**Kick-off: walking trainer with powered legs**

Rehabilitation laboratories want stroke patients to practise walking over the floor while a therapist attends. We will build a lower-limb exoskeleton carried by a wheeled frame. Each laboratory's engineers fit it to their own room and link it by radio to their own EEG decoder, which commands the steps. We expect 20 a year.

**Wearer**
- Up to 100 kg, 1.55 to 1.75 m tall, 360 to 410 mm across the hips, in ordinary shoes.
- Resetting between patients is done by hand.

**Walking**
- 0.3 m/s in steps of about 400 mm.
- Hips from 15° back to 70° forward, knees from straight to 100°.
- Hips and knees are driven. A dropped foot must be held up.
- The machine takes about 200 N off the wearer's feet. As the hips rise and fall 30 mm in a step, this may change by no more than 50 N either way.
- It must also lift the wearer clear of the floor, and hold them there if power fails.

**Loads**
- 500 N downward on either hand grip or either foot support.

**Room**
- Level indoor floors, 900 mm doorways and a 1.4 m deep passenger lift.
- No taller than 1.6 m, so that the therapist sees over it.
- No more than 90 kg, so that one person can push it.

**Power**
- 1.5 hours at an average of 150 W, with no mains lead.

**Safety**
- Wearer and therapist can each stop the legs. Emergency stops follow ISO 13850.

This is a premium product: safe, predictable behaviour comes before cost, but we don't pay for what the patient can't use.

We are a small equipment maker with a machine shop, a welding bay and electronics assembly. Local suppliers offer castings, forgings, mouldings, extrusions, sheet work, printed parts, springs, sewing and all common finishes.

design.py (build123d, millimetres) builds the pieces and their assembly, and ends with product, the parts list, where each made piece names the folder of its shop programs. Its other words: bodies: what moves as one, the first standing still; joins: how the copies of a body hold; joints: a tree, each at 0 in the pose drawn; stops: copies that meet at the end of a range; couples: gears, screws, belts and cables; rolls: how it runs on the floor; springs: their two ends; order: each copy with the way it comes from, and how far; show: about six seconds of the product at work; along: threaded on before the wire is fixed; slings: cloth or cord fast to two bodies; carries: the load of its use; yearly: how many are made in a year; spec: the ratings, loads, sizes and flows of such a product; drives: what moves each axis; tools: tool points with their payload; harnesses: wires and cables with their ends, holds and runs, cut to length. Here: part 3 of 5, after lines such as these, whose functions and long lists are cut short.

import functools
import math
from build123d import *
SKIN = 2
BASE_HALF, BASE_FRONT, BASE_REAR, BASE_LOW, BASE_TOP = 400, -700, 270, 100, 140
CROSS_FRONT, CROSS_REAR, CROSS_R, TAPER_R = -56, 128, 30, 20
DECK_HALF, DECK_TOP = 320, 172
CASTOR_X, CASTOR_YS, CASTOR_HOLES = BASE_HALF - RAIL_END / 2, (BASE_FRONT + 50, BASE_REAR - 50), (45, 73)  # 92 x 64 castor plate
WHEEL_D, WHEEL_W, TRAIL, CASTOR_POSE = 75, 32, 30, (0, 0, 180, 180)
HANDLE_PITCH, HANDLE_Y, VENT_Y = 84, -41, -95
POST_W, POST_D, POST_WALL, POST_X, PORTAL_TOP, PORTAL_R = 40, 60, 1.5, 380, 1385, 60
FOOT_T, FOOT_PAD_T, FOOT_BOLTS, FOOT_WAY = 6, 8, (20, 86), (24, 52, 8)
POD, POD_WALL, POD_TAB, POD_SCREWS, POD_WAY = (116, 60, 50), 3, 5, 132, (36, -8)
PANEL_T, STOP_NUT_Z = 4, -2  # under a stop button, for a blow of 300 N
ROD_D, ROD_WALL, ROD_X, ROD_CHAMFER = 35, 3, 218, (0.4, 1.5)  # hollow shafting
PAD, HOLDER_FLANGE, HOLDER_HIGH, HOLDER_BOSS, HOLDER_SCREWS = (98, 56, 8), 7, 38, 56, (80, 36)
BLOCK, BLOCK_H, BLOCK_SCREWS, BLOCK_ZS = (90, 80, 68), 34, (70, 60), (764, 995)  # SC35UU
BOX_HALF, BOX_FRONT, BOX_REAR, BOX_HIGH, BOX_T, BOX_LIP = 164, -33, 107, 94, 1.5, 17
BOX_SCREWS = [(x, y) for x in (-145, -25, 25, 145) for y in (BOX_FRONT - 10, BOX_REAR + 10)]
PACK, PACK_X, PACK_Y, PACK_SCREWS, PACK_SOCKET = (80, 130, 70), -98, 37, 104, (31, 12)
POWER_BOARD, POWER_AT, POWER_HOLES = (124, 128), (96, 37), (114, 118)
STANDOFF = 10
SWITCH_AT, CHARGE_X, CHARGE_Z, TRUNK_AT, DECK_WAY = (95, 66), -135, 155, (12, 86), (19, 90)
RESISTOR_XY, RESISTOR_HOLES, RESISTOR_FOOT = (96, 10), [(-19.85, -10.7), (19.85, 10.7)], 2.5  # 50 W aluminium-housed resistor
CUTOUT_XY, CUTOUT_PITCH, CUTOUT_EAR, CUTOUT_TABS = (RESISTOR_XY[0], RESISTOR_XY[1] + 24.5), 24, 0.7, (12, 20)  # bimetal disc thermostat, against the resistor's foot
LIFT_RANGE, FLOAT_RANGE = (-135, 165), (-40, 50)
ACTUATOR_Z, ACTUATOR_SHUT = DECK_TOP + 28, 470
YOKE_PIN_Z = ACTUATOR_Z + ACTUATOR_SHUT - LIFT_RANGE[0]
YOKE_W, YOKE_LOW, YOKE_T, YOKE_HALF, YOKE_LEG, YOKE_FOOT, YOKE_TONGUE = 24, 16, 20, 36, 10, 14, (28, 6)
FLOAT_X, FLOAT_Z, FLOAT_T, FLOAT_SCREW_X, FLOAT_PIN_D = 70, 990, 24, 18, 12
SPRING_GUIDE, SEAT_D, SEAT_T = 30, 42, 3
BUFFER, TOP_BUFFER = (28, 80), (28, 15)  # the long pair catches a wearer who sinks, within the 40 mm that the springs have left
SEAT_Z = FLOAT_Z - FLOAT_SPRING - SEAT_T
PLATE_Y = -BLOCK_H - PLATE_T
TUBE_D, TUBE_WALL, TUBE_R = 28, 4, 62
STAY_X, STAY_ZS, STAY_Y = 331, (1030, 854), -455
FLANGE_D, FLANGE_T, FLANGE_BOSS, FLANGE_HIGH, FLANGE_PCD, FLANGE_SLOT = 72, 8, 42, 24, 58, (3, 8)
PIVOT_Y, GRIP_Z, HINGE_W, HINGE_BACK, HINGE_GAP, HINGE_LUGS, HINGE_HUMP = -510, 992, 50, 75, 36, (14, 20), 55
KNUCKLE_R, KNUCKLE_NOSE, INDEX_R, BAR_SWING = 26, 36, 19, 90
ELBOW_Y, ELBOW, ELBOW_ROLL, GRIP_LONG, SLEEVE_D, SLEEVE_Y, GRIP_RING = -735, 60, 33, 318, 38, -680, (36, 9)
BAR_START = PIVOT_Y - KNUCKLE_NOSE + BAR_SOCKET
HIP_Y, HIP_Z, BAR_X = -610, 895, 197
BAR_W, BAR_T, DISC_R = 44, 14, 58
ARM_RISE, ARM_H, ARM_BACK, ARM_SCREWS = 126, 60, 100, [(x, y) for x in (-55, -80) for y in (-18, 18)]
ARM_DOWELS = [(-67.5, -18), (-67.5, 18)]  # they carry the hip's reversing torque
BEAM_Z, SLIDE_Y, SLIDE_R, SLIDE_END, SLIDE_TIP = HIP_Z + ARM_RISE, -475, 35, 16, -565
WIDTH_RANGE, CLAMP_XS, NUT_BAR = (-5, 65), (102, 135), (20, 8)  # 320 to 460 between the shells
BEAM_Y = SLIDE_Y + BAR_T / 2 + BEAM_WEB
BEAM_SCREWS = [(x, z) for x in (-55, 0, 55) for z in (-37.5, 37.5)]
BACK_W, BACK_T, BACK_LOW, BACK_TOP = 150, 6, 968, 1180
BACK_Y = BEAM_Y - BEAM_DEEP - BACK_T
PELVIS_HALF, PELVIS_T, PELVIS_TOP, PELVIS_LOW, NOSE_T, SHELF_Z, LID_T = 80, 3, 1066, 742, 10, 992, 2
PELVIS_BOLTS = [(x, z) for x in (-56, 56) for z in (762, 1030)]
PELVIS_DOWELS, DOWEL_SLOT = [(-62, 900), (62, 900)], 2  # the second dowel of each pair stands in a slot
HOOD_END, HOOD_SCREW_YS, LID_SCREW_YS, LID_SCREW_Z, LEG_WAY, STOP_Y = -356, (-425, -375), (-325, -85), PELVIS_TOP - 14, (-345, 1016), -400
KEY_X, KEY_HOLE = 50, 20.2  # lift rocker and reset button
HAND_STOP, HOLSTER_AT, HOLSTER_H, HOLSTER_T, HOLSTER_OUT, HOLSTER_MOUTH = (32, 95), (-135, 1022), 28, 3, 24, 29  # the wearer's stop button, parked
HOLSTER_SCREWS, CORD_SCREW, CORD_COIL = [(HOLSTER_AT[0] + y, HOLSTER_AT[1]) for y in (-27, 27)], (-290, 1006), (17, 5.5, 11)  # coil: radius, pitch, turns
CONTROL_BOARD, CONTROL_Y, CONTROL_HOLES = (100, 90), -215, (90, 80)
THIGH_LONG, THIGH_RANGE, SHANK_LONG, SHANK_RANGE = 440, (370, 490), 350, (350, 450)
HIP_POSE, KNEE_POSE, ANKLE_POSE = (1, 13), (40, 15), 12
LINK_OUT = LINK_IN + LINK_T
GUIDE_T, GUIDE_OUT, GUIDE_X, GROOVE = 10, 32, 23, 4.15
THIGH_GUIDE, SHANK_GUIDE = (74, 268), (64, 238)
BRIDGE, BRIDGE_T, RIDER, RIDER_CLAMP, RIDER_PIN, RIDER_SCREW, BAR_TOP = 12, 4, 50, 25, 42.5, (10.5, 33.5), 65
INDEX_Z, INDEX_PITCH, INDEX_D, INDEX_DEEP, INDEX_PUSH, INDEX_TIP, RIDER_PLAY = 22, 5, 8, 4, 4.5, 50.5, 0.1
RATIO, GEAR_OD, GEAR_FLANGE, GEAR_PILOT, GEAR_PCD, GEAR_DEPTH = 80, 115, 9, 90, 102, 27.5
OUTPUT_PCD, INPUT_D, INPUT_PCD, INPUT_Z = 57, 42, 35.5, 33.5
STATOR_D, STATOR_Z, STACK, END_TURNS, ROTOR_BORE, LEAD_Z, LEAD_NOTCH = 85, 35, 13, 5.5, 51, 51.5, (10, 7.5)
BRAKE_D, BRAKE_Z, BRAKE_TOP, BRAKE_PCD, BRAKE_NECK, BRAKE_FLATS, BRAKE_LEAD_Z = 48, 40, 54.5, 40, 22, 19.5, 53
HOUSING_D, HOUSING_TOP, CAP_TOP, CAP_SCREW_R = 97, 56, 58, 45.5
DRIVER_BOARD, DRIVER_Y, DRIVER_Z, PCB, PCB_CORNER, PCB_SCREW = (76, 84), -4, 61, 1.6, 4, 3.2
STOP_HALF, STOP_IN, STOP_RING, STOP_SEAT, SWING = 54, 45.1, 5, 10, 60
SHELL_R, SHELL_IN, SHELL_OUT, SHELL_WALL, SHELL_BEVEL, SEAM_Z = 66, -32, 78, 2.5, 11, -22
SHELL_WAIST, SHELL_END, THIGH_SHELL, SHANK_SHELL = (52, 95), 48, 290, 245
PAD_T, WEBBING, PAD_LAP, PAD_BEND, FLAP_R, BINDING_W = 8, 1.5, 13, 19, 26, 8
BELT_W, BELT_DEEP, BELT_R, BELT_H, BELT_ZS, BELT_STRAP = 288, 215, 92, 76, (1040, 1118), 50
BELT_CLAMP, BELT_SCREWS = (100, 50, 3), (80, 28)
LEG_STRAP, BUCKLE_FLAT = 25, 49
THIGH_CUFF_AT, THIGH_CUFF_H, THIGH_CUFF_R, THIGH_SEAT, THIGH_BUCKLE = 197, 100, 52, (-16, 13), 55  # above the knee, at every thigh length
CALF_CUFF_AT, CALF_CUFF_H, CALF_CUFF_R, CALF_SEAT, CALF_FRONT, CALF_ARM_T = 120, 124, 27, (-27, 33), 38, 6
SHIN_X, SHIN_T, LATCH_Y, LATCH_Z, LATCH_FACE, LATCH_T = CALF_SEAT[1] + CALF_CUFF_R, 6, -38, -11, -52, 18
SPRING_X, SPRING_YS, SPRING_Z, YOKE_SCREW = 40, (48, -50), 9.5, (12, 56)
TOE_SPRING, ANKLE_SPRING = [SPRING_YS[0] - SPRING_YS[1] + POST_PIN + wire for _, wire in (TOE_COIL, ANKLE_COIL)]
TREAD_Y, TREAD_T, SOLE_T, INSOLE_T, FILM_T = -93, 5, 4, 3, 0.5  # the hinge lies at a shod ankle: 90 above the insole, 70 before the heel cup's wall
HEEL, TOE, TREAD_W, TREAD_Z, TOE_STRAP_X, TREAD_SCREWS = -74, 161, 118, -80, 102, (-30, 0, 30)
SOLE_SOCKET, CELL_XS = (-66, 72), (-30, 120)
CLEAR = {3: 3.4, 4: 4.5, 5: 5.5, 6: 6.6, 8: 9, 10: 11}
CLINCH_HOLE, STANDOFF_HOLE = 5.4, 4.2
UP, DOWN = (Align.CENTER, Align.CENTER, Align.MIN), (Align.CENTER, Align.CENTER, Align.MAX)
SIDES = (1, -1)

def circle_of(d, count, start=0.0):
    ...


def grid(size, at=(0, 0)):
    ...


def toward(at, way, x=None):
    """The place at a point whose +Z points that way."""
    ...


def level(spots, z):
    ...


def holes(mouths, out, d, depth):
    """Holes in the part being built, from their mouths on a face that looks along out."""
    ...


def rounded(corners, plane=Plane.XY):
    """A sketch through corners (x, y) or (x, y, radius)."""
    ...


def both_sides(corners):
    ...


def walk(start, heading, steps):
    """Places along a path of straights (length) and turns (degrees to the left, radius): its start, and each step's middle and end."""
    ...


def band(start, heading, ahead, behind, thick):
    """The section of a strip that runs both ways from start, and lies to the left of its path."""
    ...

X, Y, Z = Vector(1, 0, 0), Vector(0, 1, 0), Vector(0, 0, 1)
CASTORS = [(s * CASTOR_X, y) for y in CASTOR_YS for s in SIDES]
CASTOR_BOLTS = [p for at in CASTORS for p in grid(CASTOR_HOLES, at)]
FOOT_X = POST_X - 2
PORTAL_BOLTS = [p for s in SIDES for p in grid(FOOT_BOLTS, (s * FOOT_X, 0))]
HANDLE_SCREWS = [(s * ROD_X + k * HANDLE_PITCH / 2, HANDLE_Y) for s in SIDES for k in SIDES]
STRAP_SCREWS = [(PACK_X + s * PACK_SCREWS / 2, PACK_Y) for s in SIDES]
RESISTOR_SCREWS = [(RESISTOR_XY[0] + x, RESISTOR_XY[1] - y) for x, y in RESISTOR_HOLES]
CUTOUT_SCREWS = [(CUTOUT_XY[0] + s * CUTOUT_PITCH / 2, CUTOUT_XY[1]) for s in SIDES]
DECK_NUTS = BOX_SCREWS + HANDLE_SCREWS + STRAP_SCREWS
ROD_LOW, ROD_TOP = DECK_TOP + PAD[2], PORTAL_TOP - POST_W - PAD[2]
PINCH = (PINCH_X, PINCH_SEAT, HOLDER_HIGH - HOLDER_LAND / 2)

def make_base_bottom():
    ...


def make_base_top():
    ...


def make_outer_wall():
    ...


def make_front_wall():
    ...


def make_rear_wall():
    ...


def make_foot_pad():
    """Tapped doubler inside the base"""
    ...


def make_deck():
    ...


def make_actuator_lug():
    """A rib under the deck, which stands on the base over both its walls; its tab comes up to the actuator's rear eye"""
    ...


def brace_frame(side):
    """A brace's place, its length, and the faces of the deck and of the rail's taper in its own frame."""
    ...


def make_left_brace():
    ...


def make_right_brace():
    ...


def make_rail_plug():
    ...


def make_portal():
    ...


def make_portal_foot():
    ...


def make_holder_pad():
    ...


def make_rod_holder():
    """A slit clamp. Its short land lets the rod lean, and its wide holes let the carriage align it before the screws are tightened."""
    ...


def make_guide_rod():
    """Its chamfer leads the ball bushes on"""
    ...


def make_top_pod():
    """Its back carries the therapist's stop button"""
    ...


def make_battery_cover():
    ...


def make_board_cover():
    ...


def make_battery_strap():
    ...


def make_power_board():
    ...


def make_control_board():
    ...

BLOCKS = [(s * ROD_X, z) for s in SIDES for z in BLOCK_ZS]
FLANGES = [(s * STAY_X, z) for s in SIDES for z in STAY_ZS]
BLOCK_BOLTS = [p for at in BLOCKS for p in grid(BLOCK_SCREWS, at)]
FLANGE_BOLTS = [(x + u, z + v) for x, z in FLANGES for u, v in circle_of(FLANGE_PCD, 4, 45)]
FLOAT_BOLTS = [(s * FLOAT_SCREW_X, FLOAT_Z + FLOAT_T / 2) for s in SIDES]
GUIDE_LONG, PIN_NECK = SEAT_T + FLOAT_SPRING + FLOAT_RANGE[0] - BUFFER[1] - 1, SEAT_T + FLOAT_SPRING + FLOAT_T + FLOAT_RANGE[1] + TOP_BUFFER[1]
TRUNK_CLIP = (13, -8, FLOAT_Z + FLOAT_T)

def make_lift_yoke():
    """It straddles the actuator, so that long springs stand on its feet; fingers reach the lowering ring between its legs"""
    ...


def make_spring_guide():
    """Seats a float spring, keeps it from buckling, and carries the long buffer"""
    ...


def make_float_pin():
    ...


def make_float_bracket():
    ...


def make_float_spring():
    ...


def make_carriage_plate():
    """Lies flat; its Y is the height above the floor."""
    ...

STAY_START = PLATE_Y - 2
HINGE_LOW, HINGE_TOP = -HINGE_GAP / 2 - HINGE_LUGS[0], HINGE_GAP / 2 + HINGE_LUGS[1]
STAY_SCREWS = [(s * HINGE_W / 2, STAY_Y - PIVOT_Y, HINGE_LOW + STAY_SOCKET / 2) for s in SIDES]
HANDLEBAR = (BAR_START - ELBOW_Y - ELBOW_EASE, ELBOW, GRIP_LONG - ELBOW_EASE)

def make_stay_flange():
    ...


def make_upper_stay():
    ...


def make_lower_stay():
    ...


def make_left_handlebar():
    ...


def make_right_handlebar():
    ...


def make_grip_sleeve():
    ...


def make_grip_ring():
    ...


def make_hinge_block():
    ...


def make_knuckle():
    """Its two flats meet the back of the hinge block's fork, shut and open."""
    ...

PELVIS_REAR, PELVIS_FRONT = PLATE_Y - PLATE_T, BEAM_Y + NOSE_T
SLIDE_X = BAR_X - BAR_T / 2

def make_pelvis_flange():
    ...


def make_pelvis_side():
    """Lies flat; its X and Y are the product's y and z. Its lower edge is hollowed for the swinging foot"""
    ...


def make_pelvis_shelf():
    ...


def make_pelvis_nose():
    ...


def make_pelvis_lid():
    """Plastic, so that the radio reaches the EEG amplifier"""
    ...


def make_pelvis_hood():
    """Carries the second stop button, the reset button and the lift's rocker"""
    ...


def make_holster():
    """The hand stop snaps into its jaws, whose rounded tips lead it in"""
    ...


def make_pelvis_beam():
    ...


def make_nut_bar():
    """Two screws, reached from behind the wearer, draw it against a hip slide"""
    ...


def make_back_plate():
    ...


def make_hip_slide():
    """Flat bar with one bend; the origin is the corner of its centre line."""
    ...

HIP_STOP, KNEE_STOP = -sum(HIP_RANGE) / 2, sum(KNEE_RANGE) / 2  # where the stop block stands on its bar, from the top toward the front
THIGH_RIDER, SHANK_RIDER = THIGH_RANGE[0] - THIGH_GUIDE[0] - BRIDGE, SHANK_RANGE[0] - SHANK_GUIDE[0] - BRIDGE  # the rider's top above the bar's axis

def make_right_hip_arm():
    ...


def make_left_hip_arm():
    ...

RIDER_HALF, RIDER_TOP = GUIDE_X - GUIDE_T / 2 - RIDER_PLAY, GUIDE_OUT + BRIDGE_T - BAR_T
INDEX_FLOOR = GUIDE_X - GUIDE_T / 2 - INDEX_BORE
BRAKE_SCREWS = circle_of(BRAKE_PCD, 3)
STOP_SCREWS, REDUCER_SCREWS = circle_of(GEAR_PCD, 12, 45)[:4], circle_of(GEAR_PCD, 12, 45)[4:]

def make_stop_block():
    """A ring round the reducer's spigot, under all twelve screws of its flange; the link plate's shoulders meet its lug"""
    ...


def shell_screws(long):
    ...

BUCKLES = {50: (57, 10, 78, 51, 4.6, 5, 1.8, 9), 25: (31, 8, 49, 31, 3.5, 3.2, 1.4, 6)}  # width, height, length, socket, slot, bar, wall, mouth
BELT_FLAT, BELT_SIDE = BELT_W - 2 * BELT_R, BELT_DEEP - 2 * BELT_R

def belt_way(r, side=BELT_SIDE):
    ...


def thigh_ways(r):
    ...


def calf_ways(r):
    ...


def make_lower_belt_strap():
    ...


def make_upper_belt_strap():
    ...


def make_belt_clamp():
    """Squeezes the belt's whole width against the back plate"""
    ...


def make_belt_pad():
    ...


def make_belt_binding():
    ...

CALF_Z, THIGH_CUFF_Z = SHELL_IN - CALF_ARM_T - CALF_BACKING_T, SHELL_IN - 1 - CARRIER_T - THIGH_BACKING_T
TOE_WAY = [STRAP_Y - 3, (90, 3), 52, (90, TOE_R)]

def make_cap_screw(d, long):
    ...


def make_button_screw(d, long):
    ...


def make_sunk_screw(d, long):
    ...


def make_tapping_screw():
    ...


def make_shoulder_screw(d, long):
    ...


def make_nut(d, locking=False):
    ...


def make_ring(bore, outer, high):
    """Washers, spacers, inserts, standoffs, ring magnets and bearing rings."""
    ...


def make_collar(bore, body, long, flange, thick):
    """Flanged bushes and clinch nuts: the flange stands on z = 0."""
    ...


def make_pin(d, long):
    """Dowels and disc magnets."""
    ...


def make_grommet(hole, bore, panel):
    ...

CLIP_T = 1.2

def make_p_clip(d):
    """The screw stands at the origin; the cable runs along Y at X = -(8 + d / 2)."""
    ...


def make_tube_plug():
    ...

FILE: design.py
def make_deck_handle():
    half = HANDLE_PITCH / 2
    with BuildPart() as handle:
        extrude(rounded(both_sides([(half - 16, 26, 4), (half - 7, 14, 4), (half - 7, 0), (half + 8, 0), (half + 8, 15, 4), (half - 10, 34, 6)]), Plane.XZ), 7, both=True)
        screws = [(s * half, 0, 34) for s in SIDES]
        holes(screws, Z, CLEAR[4], 34)
        holes(screws, Z, 8, 28)
    return handle.part


AXLE = (-TRAIL, 0, WHEEL_D / 2 - BASE_LOW)
PEDAL = (-56, 0, -26)


def make_castor_plate():
    with BuildPart() as plate:
        with BuildSketch():
            RectangleRounded(92, 64, 6)
        extrude(amount=-2.5)
        holes(level(grid(CASTOR_HOLES[::-1]), 0), Z, 8.2, 2.5)
        revolve(rounded([(0, -2.5), (23, -2.5), (28, -6.6), (5, -6.6), (5, -14.2), (7.4, -14.2), (4.8, -16.6), (0, -16.6)], Plane.XZ), Axis.Z)  # race and king pin
    return plate.part


def make_castor_fork(braked=False):
    with BuildPart() as fork:
        leg = [24, (100, 6), 40, (-10, 6), 20]
        extrude(Plane.YZ * band((0, -11.5), 180, leg, leg, 2.5), 60, both=True)
        back = [(-63, -30, 3), (-60, -21)] if braked else []
        extrude(rounded([(28, -11.5), (28, -22, 3), (-41, -88, 11), *back, (-28, -21), (-28, -11.5)], Plane.XZ), 35, both=True, mode=Mode.INTERSECT)
        with Locations((0, 0, -11.5)):
            Cone(29, 27, 4.5, align=UP)
            Cylinder(5.1, 20, mode=Mode.SUBTRACT)
        with Locations(toward(AXLE, Y)):
            Cylinder(4, 46)
        for s in SIDES:
            with Locations(toward(Vector(AXLE) + Y * s * 22, Y * s)):
                Cylinder(6.5, 5, align=UP)
        if braked:
            with Locations(toward(PEDAL, Y)):
                Cylinder(2.5, 62)
    return fork.part


def make_castor_wheel():
    r, w = WHEEL_D / 2, WHEEL_W / 2
    with BuildPart() as wheel:
        section = both_sides([(20.1, 4.1), (20.1, 9), (5, 9), (5, 25), (w - 1, 25), (w - 1, 28.5), (w, 28.5), (w, r, 4)])
        revolve(rounded(section, Plane(AXLE, Y, X)), Axis(AXLE, Y))
    return wheel.part


def make_castor_pedal():
    """Cut short, so that it passes a 900 mm door when turned sideways"""
    with BuildPart() as pedal:
        with BuildSketch(Plane(PEDAL, X, -Y)):
            Circle(4)
            Polygon((0, 3.5), (-14, -0.7), (-25, -2.6), (-25, -5.2), (-14, -3.3), (0, -3.5), align=None)
            Circle(2.6, mode=Mode.SUBTRACT)
        extrude(amount=22, both=True)
    return pedal.part


def make_bush_block():
    w, long, high = BLOCK
    with BuildPart() as block:
        extrude(rounded(both_sides([(w / 2, 0), (w / 2, 54), (26, 54), (18, high)]), Plane.XZ), long / 2, both=True)
        holes([(0, long / 2, BLOCK_H)], Y, ROD_D + 0.06, long)
        holes(level(grid(BLOCK_SCREWS), 0), -Z, 8, 18)
    return block.part


def make_actuator_housing():
    with BuildPart() as housing:
        with BuildSketch(Plane.XY.offset(18)):
            with Locations((-23, 0)):
                SlotCenterToCenter(46, 52)
        extrude(amount=45)
        fillet(housing.edges().filter_by(Plane.XY), 2.5)
        Box(28, 28, 20, align=UP)
        Cylinder(14, 28, rotation=(90, 0, 0))
        holes([(0, 14, 0)], Y, 10.2, 28)
        with Locations((0, 0, -2)):
            Box(56, 6.2, 28, mode=Mode.SUBTRACT)
        revolve(rounded([(12.65, 63), (19, 63), (19, 434), (20.5, 434), (20.5, 448), (12.65, 448)], Plane.XZ), Axis.Z)
        holes([(0, 0, 63)], Z, 25.3, 2)
    return housing.part


def make_actuator_motor():
    with BuildPart() as motor:
        with Locations((-46, 0, 63)):
            Cylinder(21, 92, align=UP)
        fillet(motor.edges().group_by(Axis.Z)[-1], 3)
    return motor.part


def make_actuator_rod():
    with BuildPart() as rod:
        with Locations((0, 0, 63)):
            Cylinder(12.5, ACTUATOR_SHUT + 12.5 - 63, align=UP)
        chamfer(rod.edges().group_by(Axis.Z)[-1], 2)
        with BuildSketch(Plane.XY.offset(ACTUATOR_SHUT - 21)):  # turned by hand, this ring lets the wearer down without power
            Circle(21)
            with PolarLocations(23, 10):
                Circle(4, mode=Mode.SUBTRACT)
        extrude(amount=9)
        holes([(0, 13, ACTUATOR_SHUT)], Y, 10.2, 26)
        with Locations((0, 0, ACTUATOR_SHUT + 2)):
            Box(50, 6.2, 25, mode=Mode.SUBTRACT)
    return rod.part


def make_load_pin():
    """The flat top of its head lies under the actuator's gear case, and keeps its gauges upright."""
    with BuildPart() as pin:
        revolve(rounded([(0, -13), (4, -13), (4, 0), (4.99, 0), (4.99, 30.15), (0, 30.15)], Plane.XZ), Axis.Z)
        extrude(rounded(both_sides([(9, -9, 8), (9, 17.7, 1)]), Plane.XY.offset(30.15)), 10, dir=Z)
    return pin.part


def make_reducer_housing():
    r = GEAR_PILOT / 2
    with BuildPart() as housing:
        revolve(rounded([(17.95, -GEAR_DEPTH), (r - 0.8, -GEAR_DEPTH), (r, 0.8 - GEAR_DEPTH), (r, 0), (GEAR_OD / 2, 0), (GEAR_OD / 2, GEAR_FLANGE), (r, GEAR_FLANGE),
                         (r, 19.2), (r - 0.8, 20), (38.45, 20), (38.45, 2), (17.95, 2)], Plane.XZ), Axis.Z)
        holes(level(circle_of(GEAR_PCD, 12), GEAR_FLANGE), Z, CLEAR[4], GEAR_FLANGE)
    return housing.part


def make_reducer_output():
    with BuildPart() as output:
        revolve(rounded([(17.95, 2.3), (38, 2.3), (38, -LINK_OUT), (17.95, -LINK_OUT)], Plane.XZ), Axis.Z)
        holes(level(circle_of(OUTPUT_PCD, 12), -LINK_OUT), Z, 4, 6)
    return output.part


def make_reducer_input():
    with BuildPart() as shaft:
        revolve(rounded([(14.5, -INPUT_Z), (INPUT_D / 2 - 0.5, -INPUT_Z), (INPUT_D / 2, 0.5 - INPUT_Z), (INPUT_D / 2, -27.9), (17.5, -27.9), (17.5, 22), (14.5, 22)], Plane.XZ), Axis.Z)
        holes(level(circle_of(INPUT_PCD, 6), -INPUT_Z), -Z, 3, 5)
    return shaft.part


def make_motor_stator():
    with BuildPart() as stack:
        Cylinder(STATOR_D / 2, STACK, align=UP)
        Hole(31.5)
        with PolarLocations(31.5, 18):
            Box(2.4, 1.2, STACK, align=UP, mode=Mode.SUBTRACT)
    return stack.part


def make_motor_windings():
    with BuildPart() as windings:
        for z, way in ((0, -1), (STACK, 1)):
            revolve(rounded([(32.8, z), (40.3, z), (40.3, z + way * END_TURNS, 1.6), (32.8, z + way * END_TURNS, 1.6)], Plane.XZ), Axis.Z)
        with Locations((HOUSING_D / 2, 0, LEAD_Z - STATOR_Z)):  # the boot of its leads
            Box(10, LEAD_NOTCH[0] - 0.4, 5, align=(Align.MAX, Align.CENTER, Align.CENTER))
    return windings.part


def make_motor_rotor():
    with BuildPart() as rotor:
        with Locations((0, 0, STACK / 2)):
            Cylinder(30.9, STACK + 4)
            with PolarLocations(30.9, 20):
                Box(5.9, 0.5, STACK + 4, mode=Mode.SUBTRACT)
        Hole(ROTOR_BORE / 2)
    return rotor.part


def make_brake():
    """Magnet, sprung armature and counter plate, drawn released."""
    with BuildPart() as brake:
        with Locations((0, 0, BRAKE_Z)):
            Cylinder(BRAKE_D / 2, BRAKE_TOP - BRAKE_Z, align=UP)
        with Locations((0, 0, BRAKE_Z + 1.5)):
            Cylinder(BRAKE_D / 2 - 2.5, 2.5, align=UP, mode=Mode.SUBTRACT)
        holes([(0, 0, BRAKE_TOP)], Z, BRAKE_NECK + 1, BRAKE_TOP - BRAKE_Z)
        holes(level(BRAKE_SCREWS, BRAKE_TOP), Z, 3, 5.5)
    return brake.part


def make_brake_disc():
    with BuildPart() as disc:
        with BuildSketch(Plane.XY.offset(BRAKE_Z + 1.75)):
            Circle(BRAKE_D / 2 - 3)
            RectangleRounded(BRAKE_FLATS + 0.1, BRAKE_NECK + 0.1, 5, mode=Mode.SUBTRACT)
        extrude(amount=2)
    return disc.part


PLUNGERS = {12: (6, 20, 14, 7, 25, 24), 8: (4, 15, 10, 5, 18, 17)}  # pin and travel, thread length, flats, hexagon, knob, knob height


def make_plunger_body(d):
    pin, thread, flats, high, _, _ = PLUNGERS[d]
    with BuildPart() as body:
        Cylinder(d / 2, thread, align=DOWN)
        with BuildSketch():
            RegularPolygon(flats / 2, 6, major_radius=False)
        extrude(amount=high)
        Hole(pin / 2 + 0.03)
    return body.part


def make_plunger_pin(d):
    pin, thread, _, high, knob, tall = PLUNGERS[d]
    low, r = high + 0.3, knob / 2
    with BuildPart() as plunger:
        revolve(rounded([(0, -thread - pin), (pin / 2 - 0.4, -thread - pin), (pin / 2 - 0.02, 0.4 - thread - pin), (pin / 2 - 0.02, low), (0.62 * r, low), (0.62 * r, low + 0.7 * tall, 1),
                         (r, low + 0.75 * tall, 1), (r, low + tall, 2), (0, low + tall)], Plane.XZ), Axis.Z)
    return plunger.part


def make_buckle_socket(strap):
    w, h, _, long, slot, bar, wall, mouth = BUCKLES[strap]
    deep = long - 1.6 * bar - slot
    with BuildPart() as socket:
        with BuildSketch():
            with Locations((-long / 2, 0)):
                RectangleRounded(long, w, 0.1 * w)
            with Locations(*[(-mouth - 0.45 * (deep - mouth), s * 0.62 * w) for s in SIDES]):
                Ellipse(0.42 * (deep - mouth), 0.27 * w, mode=Mode.SUBTRACT)
            with Locations((bar + slot / 2 - long, 0)):
                Rectangle(slot, strap + 1, mode=Mode.SUBTRACT)
        extrude(amount=h)
        extrude(rounded([(0, 0), (0, h), (-0.7 * deep, h), (-long, 0.72 * h), (-long, 0.28 * h), (-0.7 * deep, 0)], Plane.XZ), w, both=True, mode=Mode.INTERSECT)
        with Locations((-deep / 2, 0, h / 2)):
            Box(deep, 0.84 * w, h - 2 * wall, mode=Mode.SUBTRACT)
        with Locations((-mouth - 0.43 * (deep - mouth), 0, h / 2)):
            Box(0.86 * (deep - mouth), w + 1, h - 2 * wall, mode=Mode.SUBTRACT)
    return socket.part


def make_buckle_plug(strap):
    w, h, whole, long, slot, bar, wall, mouth = BUCKLES[strap]
    tip, base, arm, thick = long - 1.6 * bar - slot - 1, whole - long, 0.42 * w - 0.2, 0.09 * w
    prong = [(1, arm - thick), (1, arm), (-mouth - 0.2, arm), (-mouth - 0.2, w / 2), (-(mouth + tip) / 2, 0.47 * w), (-tip, 0.24 * w), (-tip, 0.17 * w), (-(mouth + tip) / 2, arm - thick)]
    with BuildPart() as plug:
        extrude(rounded([(0.1, 0), (0.1, h), (0.2 * base, h), (base, 0.7 * h), (base, 0.3 * h), (0.2 * base, 0)], Plane.XZ), w / 2, both=True)
        for s in SIDES:
            extrude(rounded([(x, s * y) for x, y in prong], Plane.XY.offset(wall + 0.2)), h - 2 * wall - 0.4, dir=Z)
        with Locations(*[(base - bar - slot / 2 - k * (bar + slot), 0) for k in (0, 1)]):
            Box(slot, strap + 1, 3 * h, mode=Mode.SUBTRACT)
    return plug.part


def make_stop_body():
    with BuildPart() as body:
        revolve(rounded([(0, -13), (11, -13), (11, 0), (14.75, 0), (14.75, 11, 1.2), (9.15, 11), (9.15, 5), (0, 5)], Plane.XZ), Axis.Z)
    return body.part


def make_stop_head():
    with BuildPart() as head:
        revolve(rounded([(0, 10.2), (9, 10.2), (9, 20), (20, 20, 1.5), (20, 39, 9.5), (0, 39)], Plane.XZ), Axis.Z)
    return head.part


def make_stop_nut():
    with BuildPart() as nut:
        with Locations((0, 0, STOP_NUT_Z)):
            Cylinder(14.5, 6, align=DOWN)
            with PolarLocations(14.5, 12):
                Cylinder(1.45, 6, align=DOWN, mode=Mode.SUBTRACT)
        Hole(11)
    return nut.part


def make_stop_contacts():
    with BuildPart() as contacts:
        with Locations((0, 0, -16)):
            Box(29.5, 29.5, 6)
        with Locations(*[(s * 5, 0, -33) for s in SIDES]):
            Box(9.7, 38, 28)
        with Locations(*level(grid((10, 38)), -39)):
            Box(4.5, 12, 4.5, mode=Mode.SUBTRACT)
    return contacts.part


GRIP_FOOT, GRIP_BOOT = -HOLSTER_H / 2 - 3, -HOLSTER_H / 2 - 18
GRIP_TOP = GRIP_FOOT + HAND_STOP[1]


def make_hand_stop():
    r, waist = HAND_STOP[0] / 2, HOLSTER_H / 2
    with BuildPart() as grip:
        revolve(rounded([(0, GRIP_BOOT), (3.5, GRIP_BOOT), (6, GRIP_FOOT), (r, GRIP_FOOT, 2), (r, waist), (r + 2, waist, 1), (r + 2, GRIP_TOP, 2), (6.15, GRIP_TOP),
                         (6.15, GRIP_TOP - 8), (0, GRIP_TOP - 8)], Plane.XZ), Axis.Z)
    return grip.part


def make_hand_stop_head():
    with BuildPart() as head:
        revolve(rounded([(0, -3.8), (6, -3.8), (6, 6), (15, 6, 1), (15, 18, 6), (0, 18)], Plane.XZ), Axis.Z)
    return head.part


def make_round_switch(panel, tabs):
    with BuildPart() as switch:
        Cylinder(11.5, 2, align=UP)
        Cylinder(8, 5, align=UP)
        Cylinder(10.05, 16, align=DOWN)
        extrude(rounded(both_sides([(10.6, -panel), (9.8, -panel - 5.5)]), Plane.XZ), 1.5, both=True)  # snap barbs
        with Locations((0, 0, -16)):
            with GridLocations(7, 0, tabs, 1):
                Box(0.8, 4.8, 8, align=DOWN)
    return switch.part


def make_charge_socket():
    with BuildPart() as socket:
        revolve(rounded([(0, -19), (4, -19), (4, -15), (8, -15), (8, 0), (10, 0), (10, 4), (7.5, 4), (7.5, 10), (5.5, 10), (5.5, 2), (4, 2), (4, 9), (0, 9)], Plane.XZ), Axis.Z)
        holes(level(circle_of(5, 4, 45)[:3], 9), Z, 1.2, 7)
    return socket.part


def make_socket_nut():
    with BuildPart() as nut:
        with BuildSketch():
            RegularPolygon(9.5, 6, major_radius=False)
        extrude(amount=3)
        Hole(8)
    return nut.part


def make_battery():
    with BuildPart() as pack:
        Box(*PACK, align=UP)
        fillet(pack.edges(), 3)
        with Locations((PACK[0] / 2, *PACK_SOCKET)):  # XT60 socket
            Box(2, 17, 9, mode=Mode.SUBTRACT)
    return pack.part

def make_dump_resistor():
    with BuildPart() as resistor:
        Box(50, 15, 16, align=UP)
        Box(50, 29, RESISTOR_FOOT, align=UP)
        with Locations((0, 0, 8)):
            Cylinder(1.5, 70, rotation=(0, 90, 0))
        holes(level(RESISTOR_HOLES, RESISTOR_FOOT), Z, 3.2, RESISTOR_FOOT)
    return resistor.part


def make_cutout():
    with BuildPart() as cutout:
        with BuildSketch():
            SlotCenterToCenter(CUTOUT_PITCH, 8)
            Circle(10)
        extrude(amount=CUTOUT_EAR)
        Cylinder(7.5, 11, align=UP)
        with GridLocations(CUTOUT_TABS[0], 0, 2, 1):
            Box(0.8, 6.3, CUTOUT_TABS[1], align=UP)
        holes([(s * CUTOUT_PITCH / 2, 0, CUTOUT_EAR) for s in SIDES], Z, CLEAR[3], CUTOUT_EAR)
    return cutout.part


def make_sole_sensor():
    """A film with two force cells under the heel and two under the toes, and a tail to its socket"""
    span = CELL_XS[1] - CELL_XS[0]
    with BuildPart() as film:
        with BuildSketch():
            with Locations((sum(CELL_XS) / 2, 0)):
                Rectangle(span, 10)
                with GridLocations(span, 0, 2, 1):
                    Rectangle(8, 40)
                with GridLocations(span, 40, 2, 2):
                    Circle(11)
            with Locations((SOLE_SOCKET[0] - 3, -3)):
                Rectangle(CELL_XS[0] - SOLE_SOCKET[0], 6, align=Align.MIN)
                Rectangle(6, SOLE_SOCKET[1] - 2.5, align=Align.MIN)
        extrude(amount=FILM_T / 2, both=True)
    return film.part


def make_sole_socket():
    with BuildPart() as socket:
        Box(16, 11, 12, align=UP)
        holes([(0, 0, 12)], Z, 6, 7)
    return socket.part


def make_sole_plug():
    with BuildPart() as plug:
        revolve(rounded([(0, -6), (3, -6), (3, 0), (5, 0), (5, 14), (2.5, 26), (0, 26)], Plane.XZ), Axis.Z)
    return plug.part


# ---------------------------------------------------------------- places
# Pairs run left, right. The four driven joints run left hip, right hip, left knee, right knee.

def upright(y, z=0):
    """A place whose X and Y are the product's x and z, and whose +Z points forward."""
    return Pos(0, y, z) * Rot(90, 0, 0)


def swing(side, angle):
    return Rot(0, 0, -side * angle)


def handed(side):
    """Turns a piece over, end for end along X, for the other side."""
    return Rot(0, 90 - 90 * side, 0)


def buckle_on(way, strap, turn=180):
    """On the middle of a strap's last step, +Z away from the wearer; as a rule its plug looks back along the way."""
    _, _, long, socket, *_ = BUCKLES[strap]
    return walk((0, 0), 0, way)[-2] * Rot(90, 0, 0) * Rot(0, 0, turn) * Pos(socket - long / 2, 0)


FLIP = Rot(180, 0, 0)
MID_BASE = (BASE_LOW + BASE_TOP) / 2
CASTOR_SEATS = [Pos(x, y, BASE_LOW) * Rot(0, 0, 90) for x, y in CASTORS]
CASTOR_AT = [at * Rot(0, 0, a) for at, a in zip(CASTOR_SEATS, CASTOR_POSE)]
HOLDER_AT = [Pos(s * ROD_X, 0, ROD_LOW) for s in SIDES] + [Pos(s * ROD_X, 0, ROD_TOP) * FLIP for s in SIDES]
PACK_AT, RESISTOR_AT = Pos(PACK_X, PACK_Y, DECK_TOP), Pos(*RESISTOR_XY, DECK_TOP - SKIN) * FLIP
CUTOUT_AT = Pos(*CUTOUT_XY, DECK_TOP - SKIN) * FLIP
ACTUATOR_AT = Pos(0, 0, ACTUATOR_Z) * Rot(0, 0, -90)
EYE_AT = [toward((-15, 0, ACTUATOR_Z), X, Y), toward((0, -15, YOKE_PIN_Z), Y, X)]
FLOAT_AT = [Pos(s * FLOAT_X, 0, SEAT_Z) for s in SIDES]
STOP_AT = [toward((0, POD[1] / 2, PORTAL_TOP + POD[2] / 2), Y, Z), Pos(0, STOP_Y, PELVIS_TOP + 2 * PANEL_T)]
SWITCH_PLACE, CHARGE_AT = toward((SWITCH_AT[0], BOX_REAR, DECK_TOP + SWITCH_AT[1]), Y, X), toward((CHARGE_X, CROSS_FRONT, CHARGE_Z), -Y, X)
ROCKER_AT, RESET_AT = [Pos(s * KEY_X, STOP_Y, PELVIS_TOP + 2 * PANEL_T) for s in SIDES]
HAND_STOP_AT, CORD_CLIP = Pos(-PELVIS_HALF - HOLSTER_OUT, *HOLSTER_AT) * Rot(0, 0, 90), toward((-PELVIS_HALF, *CORD_SCREW), -X, Z)
HOLSTER_FIXINGS = [toward((-PELVIS_HALF, *at), -X) for at in (*HOLSTER_SCREWS, CORD_SCREW)]
BOARD_POSTS = level(grid(POWER_HOLES, POWER_AT), DECK_TOP - SKIN) + level(grid(CONTROL_HOLES, (0, CONTROL_Y)), SHELF_Z)
HOOD_FIXINGS, LID_FIXINGS = [[toward((s * PELVIS_HALF, y, LID_SCREW_Z), X * s) for s in SIDES for y in ys] for ys in (HOOD_SCREW_YS, LID_SCREW_YS)]
PIVOT_AT = [Pos(s * STAY_X, PIVOT_Y, GRIP_Z) for s in SIDES]
HANDLEBAR_AT = [toward((s * STAY_X, BAR_START, GRIP_Z), -X, -Y) * Rot(s * (90 - ELBOW_ROLL), 0, 0) for s in SIDES]
GRIP_ENDS = [at * walk((0, 0), 0, [HANDLEBAR[0], (ELBOW, TUBE_R), HANDLEBAR[2]])[-1] * Rot(0, 90, 0) for at in HANDLEBAR_AT]
BELT_AT = [Pos(0, BACK_Y, z) * FLIP for z in BELT_ZS]

HIPS = [toward((s * BAR_X, HIP_Y, HIP_Z), X * s, Y * s) for s in SIDES]
THIGHS = [at * swing(s, a) for at, s, a in zip(HIPS, SIDES, HIP_POSE)]
KNEES = [at * Pos(0, -THIGH_LONG) for at in THIGHS]
SHANKS = [at * swing(s, -a) for at, s, a in zip(KNEES, SIDES, KNEE_POSE)]
ANKLES = [at * Pos(0, -SHANK_LONG) for at in SHANKS]
FEET = [at * swing(s, ANKLE_POSE) for at, s in zip(ANKLES, SIDES)]
TREADS = [at * toward((0, TREAD_Y, TREAD_Z), Y, -X * s) for at, s in zip(FEET, SIDES)]

LINKS, FORWARD = THIGHS + SHANKS, [-s for s in 2 * SIDES]
SPANS = 2 * [THIGH_GUIDE] + 2 * [SHANK_GUIDE]
GEARS = [at * swing(f, stop) for at, f, stop in zip(HIPS + KNEES, FORWARD, 2 * [HIP_STOP] + 2 * [KNEE_STOP])]
MOTORS = GEARS[:2] + KNEES
RIDERS = [at * Pos(0, THIGH_RIDER, BAR_T) for at in KNEES] + [at * Pos(0, SHANK_RIDER, BAR_T) for at in ANKLES]
INDEXES = [at * toward((f * (GUIDE_X + GUIDE_T / 2), -RIDER_CLAMP, INDEX_Z - BAR_T), X * f) for at, f in zip(RIDERS, FORWARD)]
INDEX_PINS = [at * toward((f * INDEX_FLOOR, -RIDER_PIN, INDEX_Z - BAR_T), X * f) for at, f in zip(RIDERS, FORWARD)]
GUIDES = [at * toward((s * GUIDE_X, -sum(span) / 2, 0), -X * s, -Y * s) for at, span in zip(LINKS, SPANS) for s in SIDES]
BRIDGES = [at * Pos(0, -y, GUIDE_OUT) for at, span in zip(LINKS, SPANS) for y in (span[0] + BRIDGE / 2, span[1] - BRIDGE / 2)]
KNEE_CLIPS = [at * Rot(0, 0, 90 - 90 * f) * Pos(RIDER_SCREW[0], -f * RIDER_SCREW[1], RIDER_TOP) for at, f in zip(RIDERS[:2], FORWARD)]
SOLE_CLIPS = [at * Rot(0, 0, 90 - 90 * f) * Pos(GUIDE_X, 0, BRIDGE_T) for at, f in zip(BRIDGES[1:4:2], FORWARD)]
RIDER_FIXINGS = [at * Pos(s * f * RIDER_SCREW[0], -RIDER_SCREW[1], RIDER_TOP + (2 * CLIP_T if j < 2 and s > 0 else 0)) for j, (at, f) in enumerate(zip(RIDERS, FORWARD)) for s in SIDES]
BRIDGE_FIXINGS = [at * Pos(s * FORWARD[k // 2] * GUIDE_X, 0, BRIDGE_T + (2 * CLIP_T if k in (1, 3) and s > 0 else 0)) for k, at in enumerate(BRIDGES) for s in SIDES]
SHELL_FIXINGS = [at * Pos(x, y) for at, long in zip(LINKS, 2 * [THIGH_SHELL] + 2 * [SHANK_SHELL]) for x, y in shell_screws(long)]
CARRIERS = [at * Pos(0, THIGH_CUFF_AT) for at in KNEES]
THIGH_CUFFS = [at * toward((0, 0, THIGH_CUFF_Z), Y * f, X * f) for at, f in zip(CARRIERS, FORWARD)]
CALVES = [at * Pos(0, -CALF_CUFF_AT) for at in SHANKS]
CALF_CUFFS = [at * toward((0, 0, CALF_Z), Y * f, X * f) for at, f in zip(CALVES, FORWARD)]
CUFF_CLAMPS = [at * toward((0, WEBBING, 0), Y, X) for at in THIGH_CUFFS + CALF_CUFFS]
LATCHES = [at * toward((f * (SHIN_X + SHIN_T / 2), LATCH_Y, LATCH_Z), Y, -X) for at, f in zip(CALVES, FORWARD)]
TOE_STRAPS = [at * toward((TOE_STRAP_X, 0, -TREAD_T - WEBBING), X * s, Y * s) for at, s in zip(TREADS, SIDES)]
BELT_BUCKLES = [at * buckle_on([*belt_way(BELT_R), BELT_FLAT], BELT_STRAP) for at in BELT_AT]
LEG_BUCKLES = [at * buckle_on([*way, BUCKLE_FLAT], LEG_STRAP, turn)
               for places, way, turn in ((THIGH_CUFFS, thigh_ways(THIGH_CUFF_R)[0], 180), (CALF_CUFFS, calf_ways(CALF_CUFF_R)[0], 0), (TOE_STRAPS, TOE_WAY, 180)) for at in places]
TOE_SPRINGS, ANKLE_SPRINGS = [[at * toward((f * x, (sum(SPRING_YS) - long) / 2, SPRING_Z), Y, X) for at, f in zip(ANKLES, FORWARD)] for x, long in ((SPRING_X, TOE_SPRING), (-SPRING_X, ANKLE_SPRING))]
SOLE_PLUGS = [at * Pos(SOLE_SOCKET[0], s * SOLE_SOCKET[1], 12) for at, s in zip(TREADS, SIDES)]
TIE_MOUNTS = [at * Pos(0, -y, SHELL_OUT) for at in SHANKS for y in (56, 228)]

if __name__ == "__main__":
    assembly = Compound(children=[
        Pos(0, 0, BASE_LOW) * make_base_bottom(),  # Base bottom-1
        Pos(0, 0, BASE_TOP - SKIN) * make_base_top(),  # Base top-1
        *[Pos(s * (BASE_HALF - SKIN / 2), (BASE_FRONT + BASE_REAR) / 2, BASE_LOW + SKIN) * make_outer_wall() for s in SIDES],  # Outer wall
        *[Pos(0, CROSS_FRONT, MID_BASE) * handed(s) * make_front_wall() for s in SIDES],  # Front wall
        *[Pos(0, CROSS_REAR, MID_BASE) * handed(-s) * make_rear_wall() for s in SIDES],  # Rear wall
        *[Pos(s * FOOT_X, 0, BASE_TOP - SKIN) * make_foot_pad() for s in SIDES],  # Foot pad
        *[Pos(x, y, BASE_LOW + SKIN) * make_nut(8) for x, y in CASTOR_BOLTS],  # Castor nut
        Pos(0, 0, DECK_TOP) * make_deck(),  # Deck-1
        Pos(0, 0, DECK_TOP) * make_actuator_lug(),  # Actuator lug-1
        brace_frame(1)[0] * make_left_brace(),  # Left brace-1
        brace_frame(-1)[0] * make_right_brace(),  # Right brace-1
        *[toward((s * CASTOR_X, y, MID_BASE), Y * y, X) * make_rail_plug() for s, y in ((1, BASE_FRONT), (-1, BASE_FRONT), (1, BASE_REAR), (-1, BASE_REAR))],  # Rail plug
        *[at * make_castor_plate() for at in CASTOR_SEATS[:2]],  # Castor plate
        *[at * make_castor_fork() for at in CASTOR_AT[:2]],  # Castor fork
        *[at * make_castor_wheel() for at in CASTOR_AT[:2]],  # Castor wheel
        *[at * make_castor_plate() for at in CASTOR_SEATS[2:]],  # Brake castor plate
        *[at * make_castor_fork(True) for at in CASTOR_AT[2:]],  # Brake castor fork
        *[at * make_castor_wheel() for at in CASTOR_AT[2:]],  # Brake castor wheel
        *[at * make_castor_pedal() for at in CASTOR_AT[2:]],  # Brake castor pedal
        *[Pos(x, y, BASE_LOW - 2.5) * FLIP * make_button_screw(8, 12) for x, y in CASTOR_BOLTS],  # Castor bolt
        *[Pos(x, y, DECK_TOP - SKIN) * FLIP * make_collar(4, CLINCH_HOLE, 0.9, 7.9, 2) for x, y in DECK_NUTS],  # Deck nut
        *[Pos(s * ROD_X, HANDLE_Y, DECK_TOP) * make_deck_handle() for s in SIDES],  # Deck handle
        *[Pos(x, y, DECK_TOP + 6) * make_cap_screw(4, 12) for x, y in HANDLE_SCREWS],  # Handle screw
        Pos(*DECK_WAY, DECK_TOP) * make_grommet(20, 15, SKIN),  # Deck grommet-1
        RESISTOR_AT * make_dump_resistor(),  # Dump resistor-1
        *[Pos(x, y, DECK_TOP) * make_collar(3, STANDOFF_HOLE, 0.9, 6.3, 1.5) for x, y in RESISTOR_SCREWS + CUTOUT_SCREWS],  # Resistor nut
        *[RESISTOR_AT * Pos(x, y, RESISTOR_FOOT) * make_cap_screw(3, 8) for x, y in RESISTOR_HOLES],  # Resistor screw
        CUTOUT_AT * make_cutout(),  # Thermal cutout-1
        *[CUTOUT_AT * Pos(s * CUTOUT_PITCH / 2, 0, CUTOUT_EAR) * make_cap_screw(3, 6) for s in SIDES],  # Cutout screw

        Pos(0, 0, BASE_TOP + FOOT_T) * make_portal(),  # Portal-1
        *[Pos(s * FOOT_X, 0, BASE_TOP) * make_portal_foot() for s in SIDES],  # Portal foot
        *[Pos(x, y, BASE_TOP + FOOT_T) * make_cap_screw(8, 16) for x, y in PORTAL_BOLTS],  # Portal bolt
        *[at * Pos(0, 0, -PAD[2]) * make_holder_pad() for at in HOLDER_AT],  # Holder pad
        *[at * make_rod_holder() for at in HOLDER_AT],  # Rod holder
        *[at * Pos(x, y, HOLDER_FLANGE) * make_ring(6.4, 17, 3) for at in HOLDER_AT for x, y in grid(HOLDER_SCREWS)],  # Holder washer
        *[at * Pos(x, y, HOLDER_FLANGE + 3) * make_cap_screw(6, 16) for at in HOLDER_AT for x, y in grid(HOLDER_SCREWS)],  # Holder screw
        *[at * toward(PINCH, Y) * make_cap_screw(5, 20) for at in HOLDER_AT],  # Pinch screw
        *[at * make_guide_rod() for at in HOLDER_AT[:2]],  # Guide rod
        Pos(*POD_WAY, PORTAL_TOP) * make_grommet(16, 12, POST_WALL),  # Portal grommet-1
        Pos(0, 0, PORTAL_TOP) * make_top_pod(),  # Top pod-1
        *[Pos(s * POD_SCREWS / 2, 0, PORTAL_TOP + POD_TAB) * make_tapping_screw() for s in SIDES],  # Pod screw
        *[at * make_stop_body() for at in STOP_AT],  # Stop button
        *[at * make_stop_head() for at in STOP_AT],  # Stop head
        *[at * Pos(0, 0, -PANEL_T - STOP_NUT_Z) * make_stop_nut() for at in STOP_AT],  # Stop nut
        *[at * make_stop_contacts() for at in STOP_AT],  # Stop contacts

        PACK_AT * make_battery(),  # Battery-1
        Pos(PACK_X, PACK_Y, DECK_TOP) * make_battery_strap(),  # Battery strap-1
        *[Pos(x, y, DECK_TOP + BOX_T) * make_button_screw(4, 8) for x, y in STRAP_SCREWS],  # Strap screw
        *[Pos(*at) * make_ring(3, STANDOFF_HOLE, STANDOFF) for at in BOARD_POSTS],  # Standoff
        *[Pos(x, y, z + STANDOFF + PCB) * make_button_screw(3, 6) for x, y, z in BOARD_POSTS],  # Board screw
        Pos(*POWER_AT, DECK_TOP - SKIN + STANDOFF) * make_power_board(),  # Power board-1
        Pos(0, 0, DECK_TOP) * make_battery_cover(),  # Battery cover-1
        Pos(0, 0, DECK_TOP) * make_board_cover(),  # Board cover-1
        *[Pos(x, y, DECK_TOP + BOX_T) * make_button_screw(4, 8) for x, y in BOX_SCREWS],  # Cover screw
        SWITCH_PLACE * make_round_switch(BOX_T, 2),  # Main switch-1
        CHARGE_AT * make_charge_socket(),  # Charge socket-1
        CHARGE_AT * Pos(0, 0, -SKIN) * FLIP * make_socket_nut(),  # Socket nut-1
        Pos(*TRUNK_AT, DECK_TOP + BOX_HIGH) * make_grommet(16, 12, BOX_T),  # Trunk grommet-1

        ACTUATOR_AT * make_actuator_housing(),  # Actuator housing-1
        ACTUATOR_AT * make_actuator_motor(),  # Actuator motor-1
        ACTUATOR_AT * Pos(0, 0, -LIFT_RANGE[0]) * Rot(0, 0, 90) * make_actuator_rod(),  # Actuator rod-1
        EYE_AT[0] * make_load_pin(),  # Load pin-1
        EYE_AT[1] * make_shoulder_screw(10, 30),  # Eye screw-1
        *[at * FLIP * make_nut(8, True) for at in EYE_AT],  # Eye nut
        upright(0, YOKE_PIN_Z) * make_lift_yoke(),  # Lift yoke-1
        *[at * make_float_pin() for at in FLOAT_AT],  # Float pin
        *[at * Pos(0, 0, -YOKE_FOOT) * FLIP * make_nut(8, True) for at in FLOAT_AT],  # Yoke nut
        *[at * make_spring_guide() for at in FLOAT_AT],  # Spring guide
        *[at * Pos(0, 0, SEAT_T) * make_float_spring() for at in FLOAT_AT],  # Float spring
        *[at * Pos(0, 0, GUIDE_LONG) * make_ring(11.6, *BUFFER) for at in FLOAT_AT],  # Float buffer
        *[at * Pos(0, 0, PIN_NECK) * FLIP * make_ring(11.6, *TOP_BUFFER) for at in FLOAT_AT],  # Top buffer
        *[at * Pos(0, 0, PIN_NECK) * make_ring(8.4, 24, 2) for at in FLOAT_AT],  # Float washer
        *[at * Pos(0, 0, PIN_NECK + 2) * make_nut(8, True) for at in FLOAT_AT],  # Float nut
        *[at * Pos(0, 0, FLOAT_Z - SEAT_Z) * FLIP * make_collar(FLOAT_PIN_D + 0.1, 14, 14, 20, 1) for at in FLOAT_AT],  # Float bush
        Pos(0, 0, FLOAT_Z) * make_float_bracket(),  # Float bracket-1
        *[upright(PLATE_Y) * Pos(x, z) * make_cap_screw(8, 25) for x, z in FLOAT_BOLTS],  # Float bolt

        upright(-BLOCK_H) * make_carriage_plate(),  # Carriage plate-1
        *[toward((x, -BLOCK_H, z), Y, X) * make_bush_block() for x, z in BLOCKS],  # Bush block
        *[upright(PLATE_Y) * Pos(x, z) * make_button_screw(8, 20) for x, z in BLOCK_BOLTS],  # Block bolt
        *[upright(PLATE_Y) * Pos(x, z) * make_stay_flange() for x, z in FLANGES],  # Stay flange
        *[upright(PLATE_Y - FLANGE_T) * Pos(x, z) * make_cap_screw(5, 16) for x, z in FLANGE_BOLTS],  # Flange screw
        *[toward((s * STAY_X, STAY_START, STAY_ZS[0]), -Y) * make_upper_stay() for s in SIDES],  # Upper stay
        *[toward((s * STAY_X, STAY_START, STAY_ZS[1]), -X, -Y) * make_lower_stay() for s in SIDES],  # Lower stay
        *[at * make_hinge_block() for at in PIVOT_AT],  # Hinge block
        *[at * toward(mouth, X * s) * make_cap_screw(6, 16) for at in PIVOT_AT for s, mouth in zip(SIDES, STAY_SCREWS)],  # Stay screw
        *[at * handed(s) * make_knuckle() for at, s in zip(PIVOT_AT, SIDES)],  # Knuckle
        *[at * Pos(0, 0, HINGE_GAP / 2) * FLIP * make_shoulder_screw(10, 50) for at in PIVOT_AT],  # Pivot screw
        *[at * Pos(0, INDEX_R, HINGE_TOP) * make_plunger_body(12) for at in PIVOT_AT],  # Bar plunger
        *[at * Pos(0, INDEX_R, HINGE_TOP) * make_plunger_pin(12) for at in PIVOT_AT],  # Bar plunger pin
        HANDLEBAR_AT[0] * make_left_handlebar(),  # Left handlebar-1
        HANDLEBAR_AT[1] * make_right_handlebar(),  # Right handlebar-1
        *[at * make_grip_sleeve() for at in HANDLEBAR_AT],  # Grip sleeve
        *[at * make_grip_ring() for at in GRIP_ENDS],  # Grip ring
        *[at * make_tube_plug() for at in GRIP_ENDS],  # Tube plug

        upright(PLATE_Y) * make_pelvis_flange(),  # Pelvis flange-1
        *[upright(-BLOCK_H) * Pos(x, z) * make_pin(8, 16) for x, z in PELVIS_DOWELS],  # Pelvis dowel
        *[upright(-BLOCK_H) * Pos(x, z) * FLIP * make_cap_screw(10, 30) for x, z in PELVIS_BOLTS],  # Pelvis bolt
        *[upright(PELVIS_REAR) * Pos(x, z) * make_nut(10, True) for x, z in PELVIS_BOLTS],  # Pelvis nut
        *[toward((s * (PELVIS_HALF - PELVIS_T / 2), 0, 0), X, Y) * make_pelvis_side() for s in SIDES],  # Pelvis side
        Pos(0, 0, SHELF_Z) * make_pelvis_shelf(),  # Pelvis shelf-1
        upright(PELVIS_FRONT, BEAM_Z) * make_pelvis_nose(),  # Pelvis nose-1
        Pos(0, 0, PELVIS_TOP) * make_pelvis_lid(),  # Pelvis lid-1
        Pos(0, 0, PELVIS_TOP) * make_pelvis_hood(),  # Pelvis hood-1
        ROCKER_AT * make_round_switch(PANEL_T, 3),  # Lift rocker-1
        RESET_AT * make_round_switch(PANEL_T, 2),  # Reset button-1
        *[at * Pos(0, 0, PANEL_T) * make_button_screw(4, 10) for at in HOOD_FIXINGS],  # Hood screw
        *[at * Pos(0, 0, -PELVIS_T) * FLIP * make_collar(4, CLINCH_HOLE, 0.9, 7.9, 2) for at in HOOD_FIXINGS[:2] + LID_FIXINGS + HOOD_FIXINGS[2:]],  # Side nut
        *[at * Pos(0, 0, LID_T) * make_button_screw(4, 8) for at in LID_FIXINGS],  # Side screw
        *[toward((s * PELVIS_HALF, *LEG_WAY), X * s) * make_grommet(20, 15, PELVIS_T) for s in SIDES],  # Leg grommet
        HAND_STOP_AT * make_holster(),  # Holster-1
        HAND_STOP_AT * make_hand_stop(),  # Hand stop-1
        HAND_STOP_AT * Pos(0, 0, GRIP_TOP) * make_hand_stop_head(),  # Hand stop head-1
        CORD_CLIP * make_p_clip(4),  # Cord clip-1
        *[at * Pos(0, 0, -PELVIS_T) * FLIP * make_collar(4, CLINCH_HOLE, 0.9, 7.9, 2) for at in HOLSTER_FIXINGS],  # Holster nut
        *[at * Pos(0, 0, grip) * make_button_screw(4, 10) for at, grip in zip(HOLSTER_FIXINGS, (HOLSTER_T, HOLSTER_T, 2 * CLIP_T))],  # Holster screw
        Pos(0, CONTROL_Y, SHELF_Z + STANDOFF) * make_control_board(),  # Control board-1
        Pos(*TRUNK_CLIP) * make_p_clip(10),  # Trunk clip-1
        Pos(*TRUNK_CLIP) * Pos(0, 0, 2 * CLIP_T) * make_button_screw(4, 8),  # Clip screw-1
        upright(BEAM_Y, BEAM_Z) * make_pelvis_beam(),  # Pelvis beam-1
        upright(BACK_Y + BACK_T, BEAM_Z) * make_back_plate(),  # Back plate-1
        *[upright(BACK_Y, BEAM_Z) * Pos(x, z) * make_sunk_screw(6, 40) for x, z in BEAM_SCREWS],  # Beam screw
        *[Pos(s * SLIDE_X, SLIDE_Y, BEAM_Z) * handed(s) * make_hip_slide() for s in SIDES],  # Hip slide
        *[upright(SLIDE_Y - BAR_T / 2, BEAM_Z) * Pos(s * sum(CLAMP_XS) / 2, 0) * make_nut_bar() for s in SIDES],  # Nut bar
        *[toward((s * x, BEAM_Y, BEAM_Z), Y) * make_ring(8.4, 16, 1.6) for s in SIDES for x in CLAMP_XS],  # Clamp washer
        *[toward((s * x, BEAM_Y + 1.6, BEAM_Z), Y) * make_cap_screw(8, 35) for s in SIDES for x in CLAMP_XS],  # Clamp screw

        BELT_AT[0] * make_lower_belt_strap(),  # Lower belt strap-1
        BELT_AT[1] * make_upper_belt_strap(),  # Upper belt strap-1
        *[at * make_belt_pad() for at in BELT_AT],  # Belt pad
        *[at * make_belt_binding() for at in BELT_AT],  # Belt binding
        *[at * make_buckle_socket(BELT_STRAP) for at in BELT_BUCKLES],  # Belt buckle
        *[at * make_buckle_plug(BELT_STRAP) for at in BELT_BUCKLES],  # Belt buckle plug
        *[at * toward((0, WEBBING, 0), Y, X) * make_belt_clamp() for at in BELT_AT],  # Belt clamp
        *[at * toward((x, WEBBING + BELT_CLAMP[2], z), Y) * make_button_screw(5, 10) for at in BELT_AT for x, z in grid(BELT_SCREWS)],  # Belt screw

        HIPS[0] * make_left_hip_arm(),  # Left hip arm-1
        HIPS[1] * make_right_hip_arm(),  # Right hip arm-1
        *[at * Pos(f * x, ARM_RISE + y, BAR_T - 6.5) * make_cap_screw(6, 20) for at, f in zip(HIPS, FORWARD) for x, y in ARM_SCREWS],  # Arm screw
        *[at * Pos(f * x, ARM_RISE + y, -12) * make_pin(6, 24) for at, f in zip(HIPS, FORWARD) for x, y in ARM_DOWELS],  # Arm dowel
        *[at * Rot(0, 0, 15) * FLIP * make_reducer_housing() for at in GEARS],  # Reducer
        *[at * FLIP * make_reducer_output() for at in LINKS],  # Reducer output
        *[at * FLIP * make_reducer_input() for at in MOTORS],  # Reducer input

        *[at * Pos(x, y, -GEAR_FLANGE - STOP_RING) * FLIP * make_cap_screw(4, 35) for at in GEARS for x, y in REDUCER_SCREWS],  # Reducer screw
        *[at * Pos(0, 0, -GEAR_FLANGE) * handed(-1) * make_stop_block() for at in GEARS],  # Stop block
        *[at * Pos(x, y, -GEAR_FLANGE - STOP_SEAT) * FLIP * make_cap_screw(4, 40) for at in GEARS for x, y in STOP_SCREWS],  # Stop screw
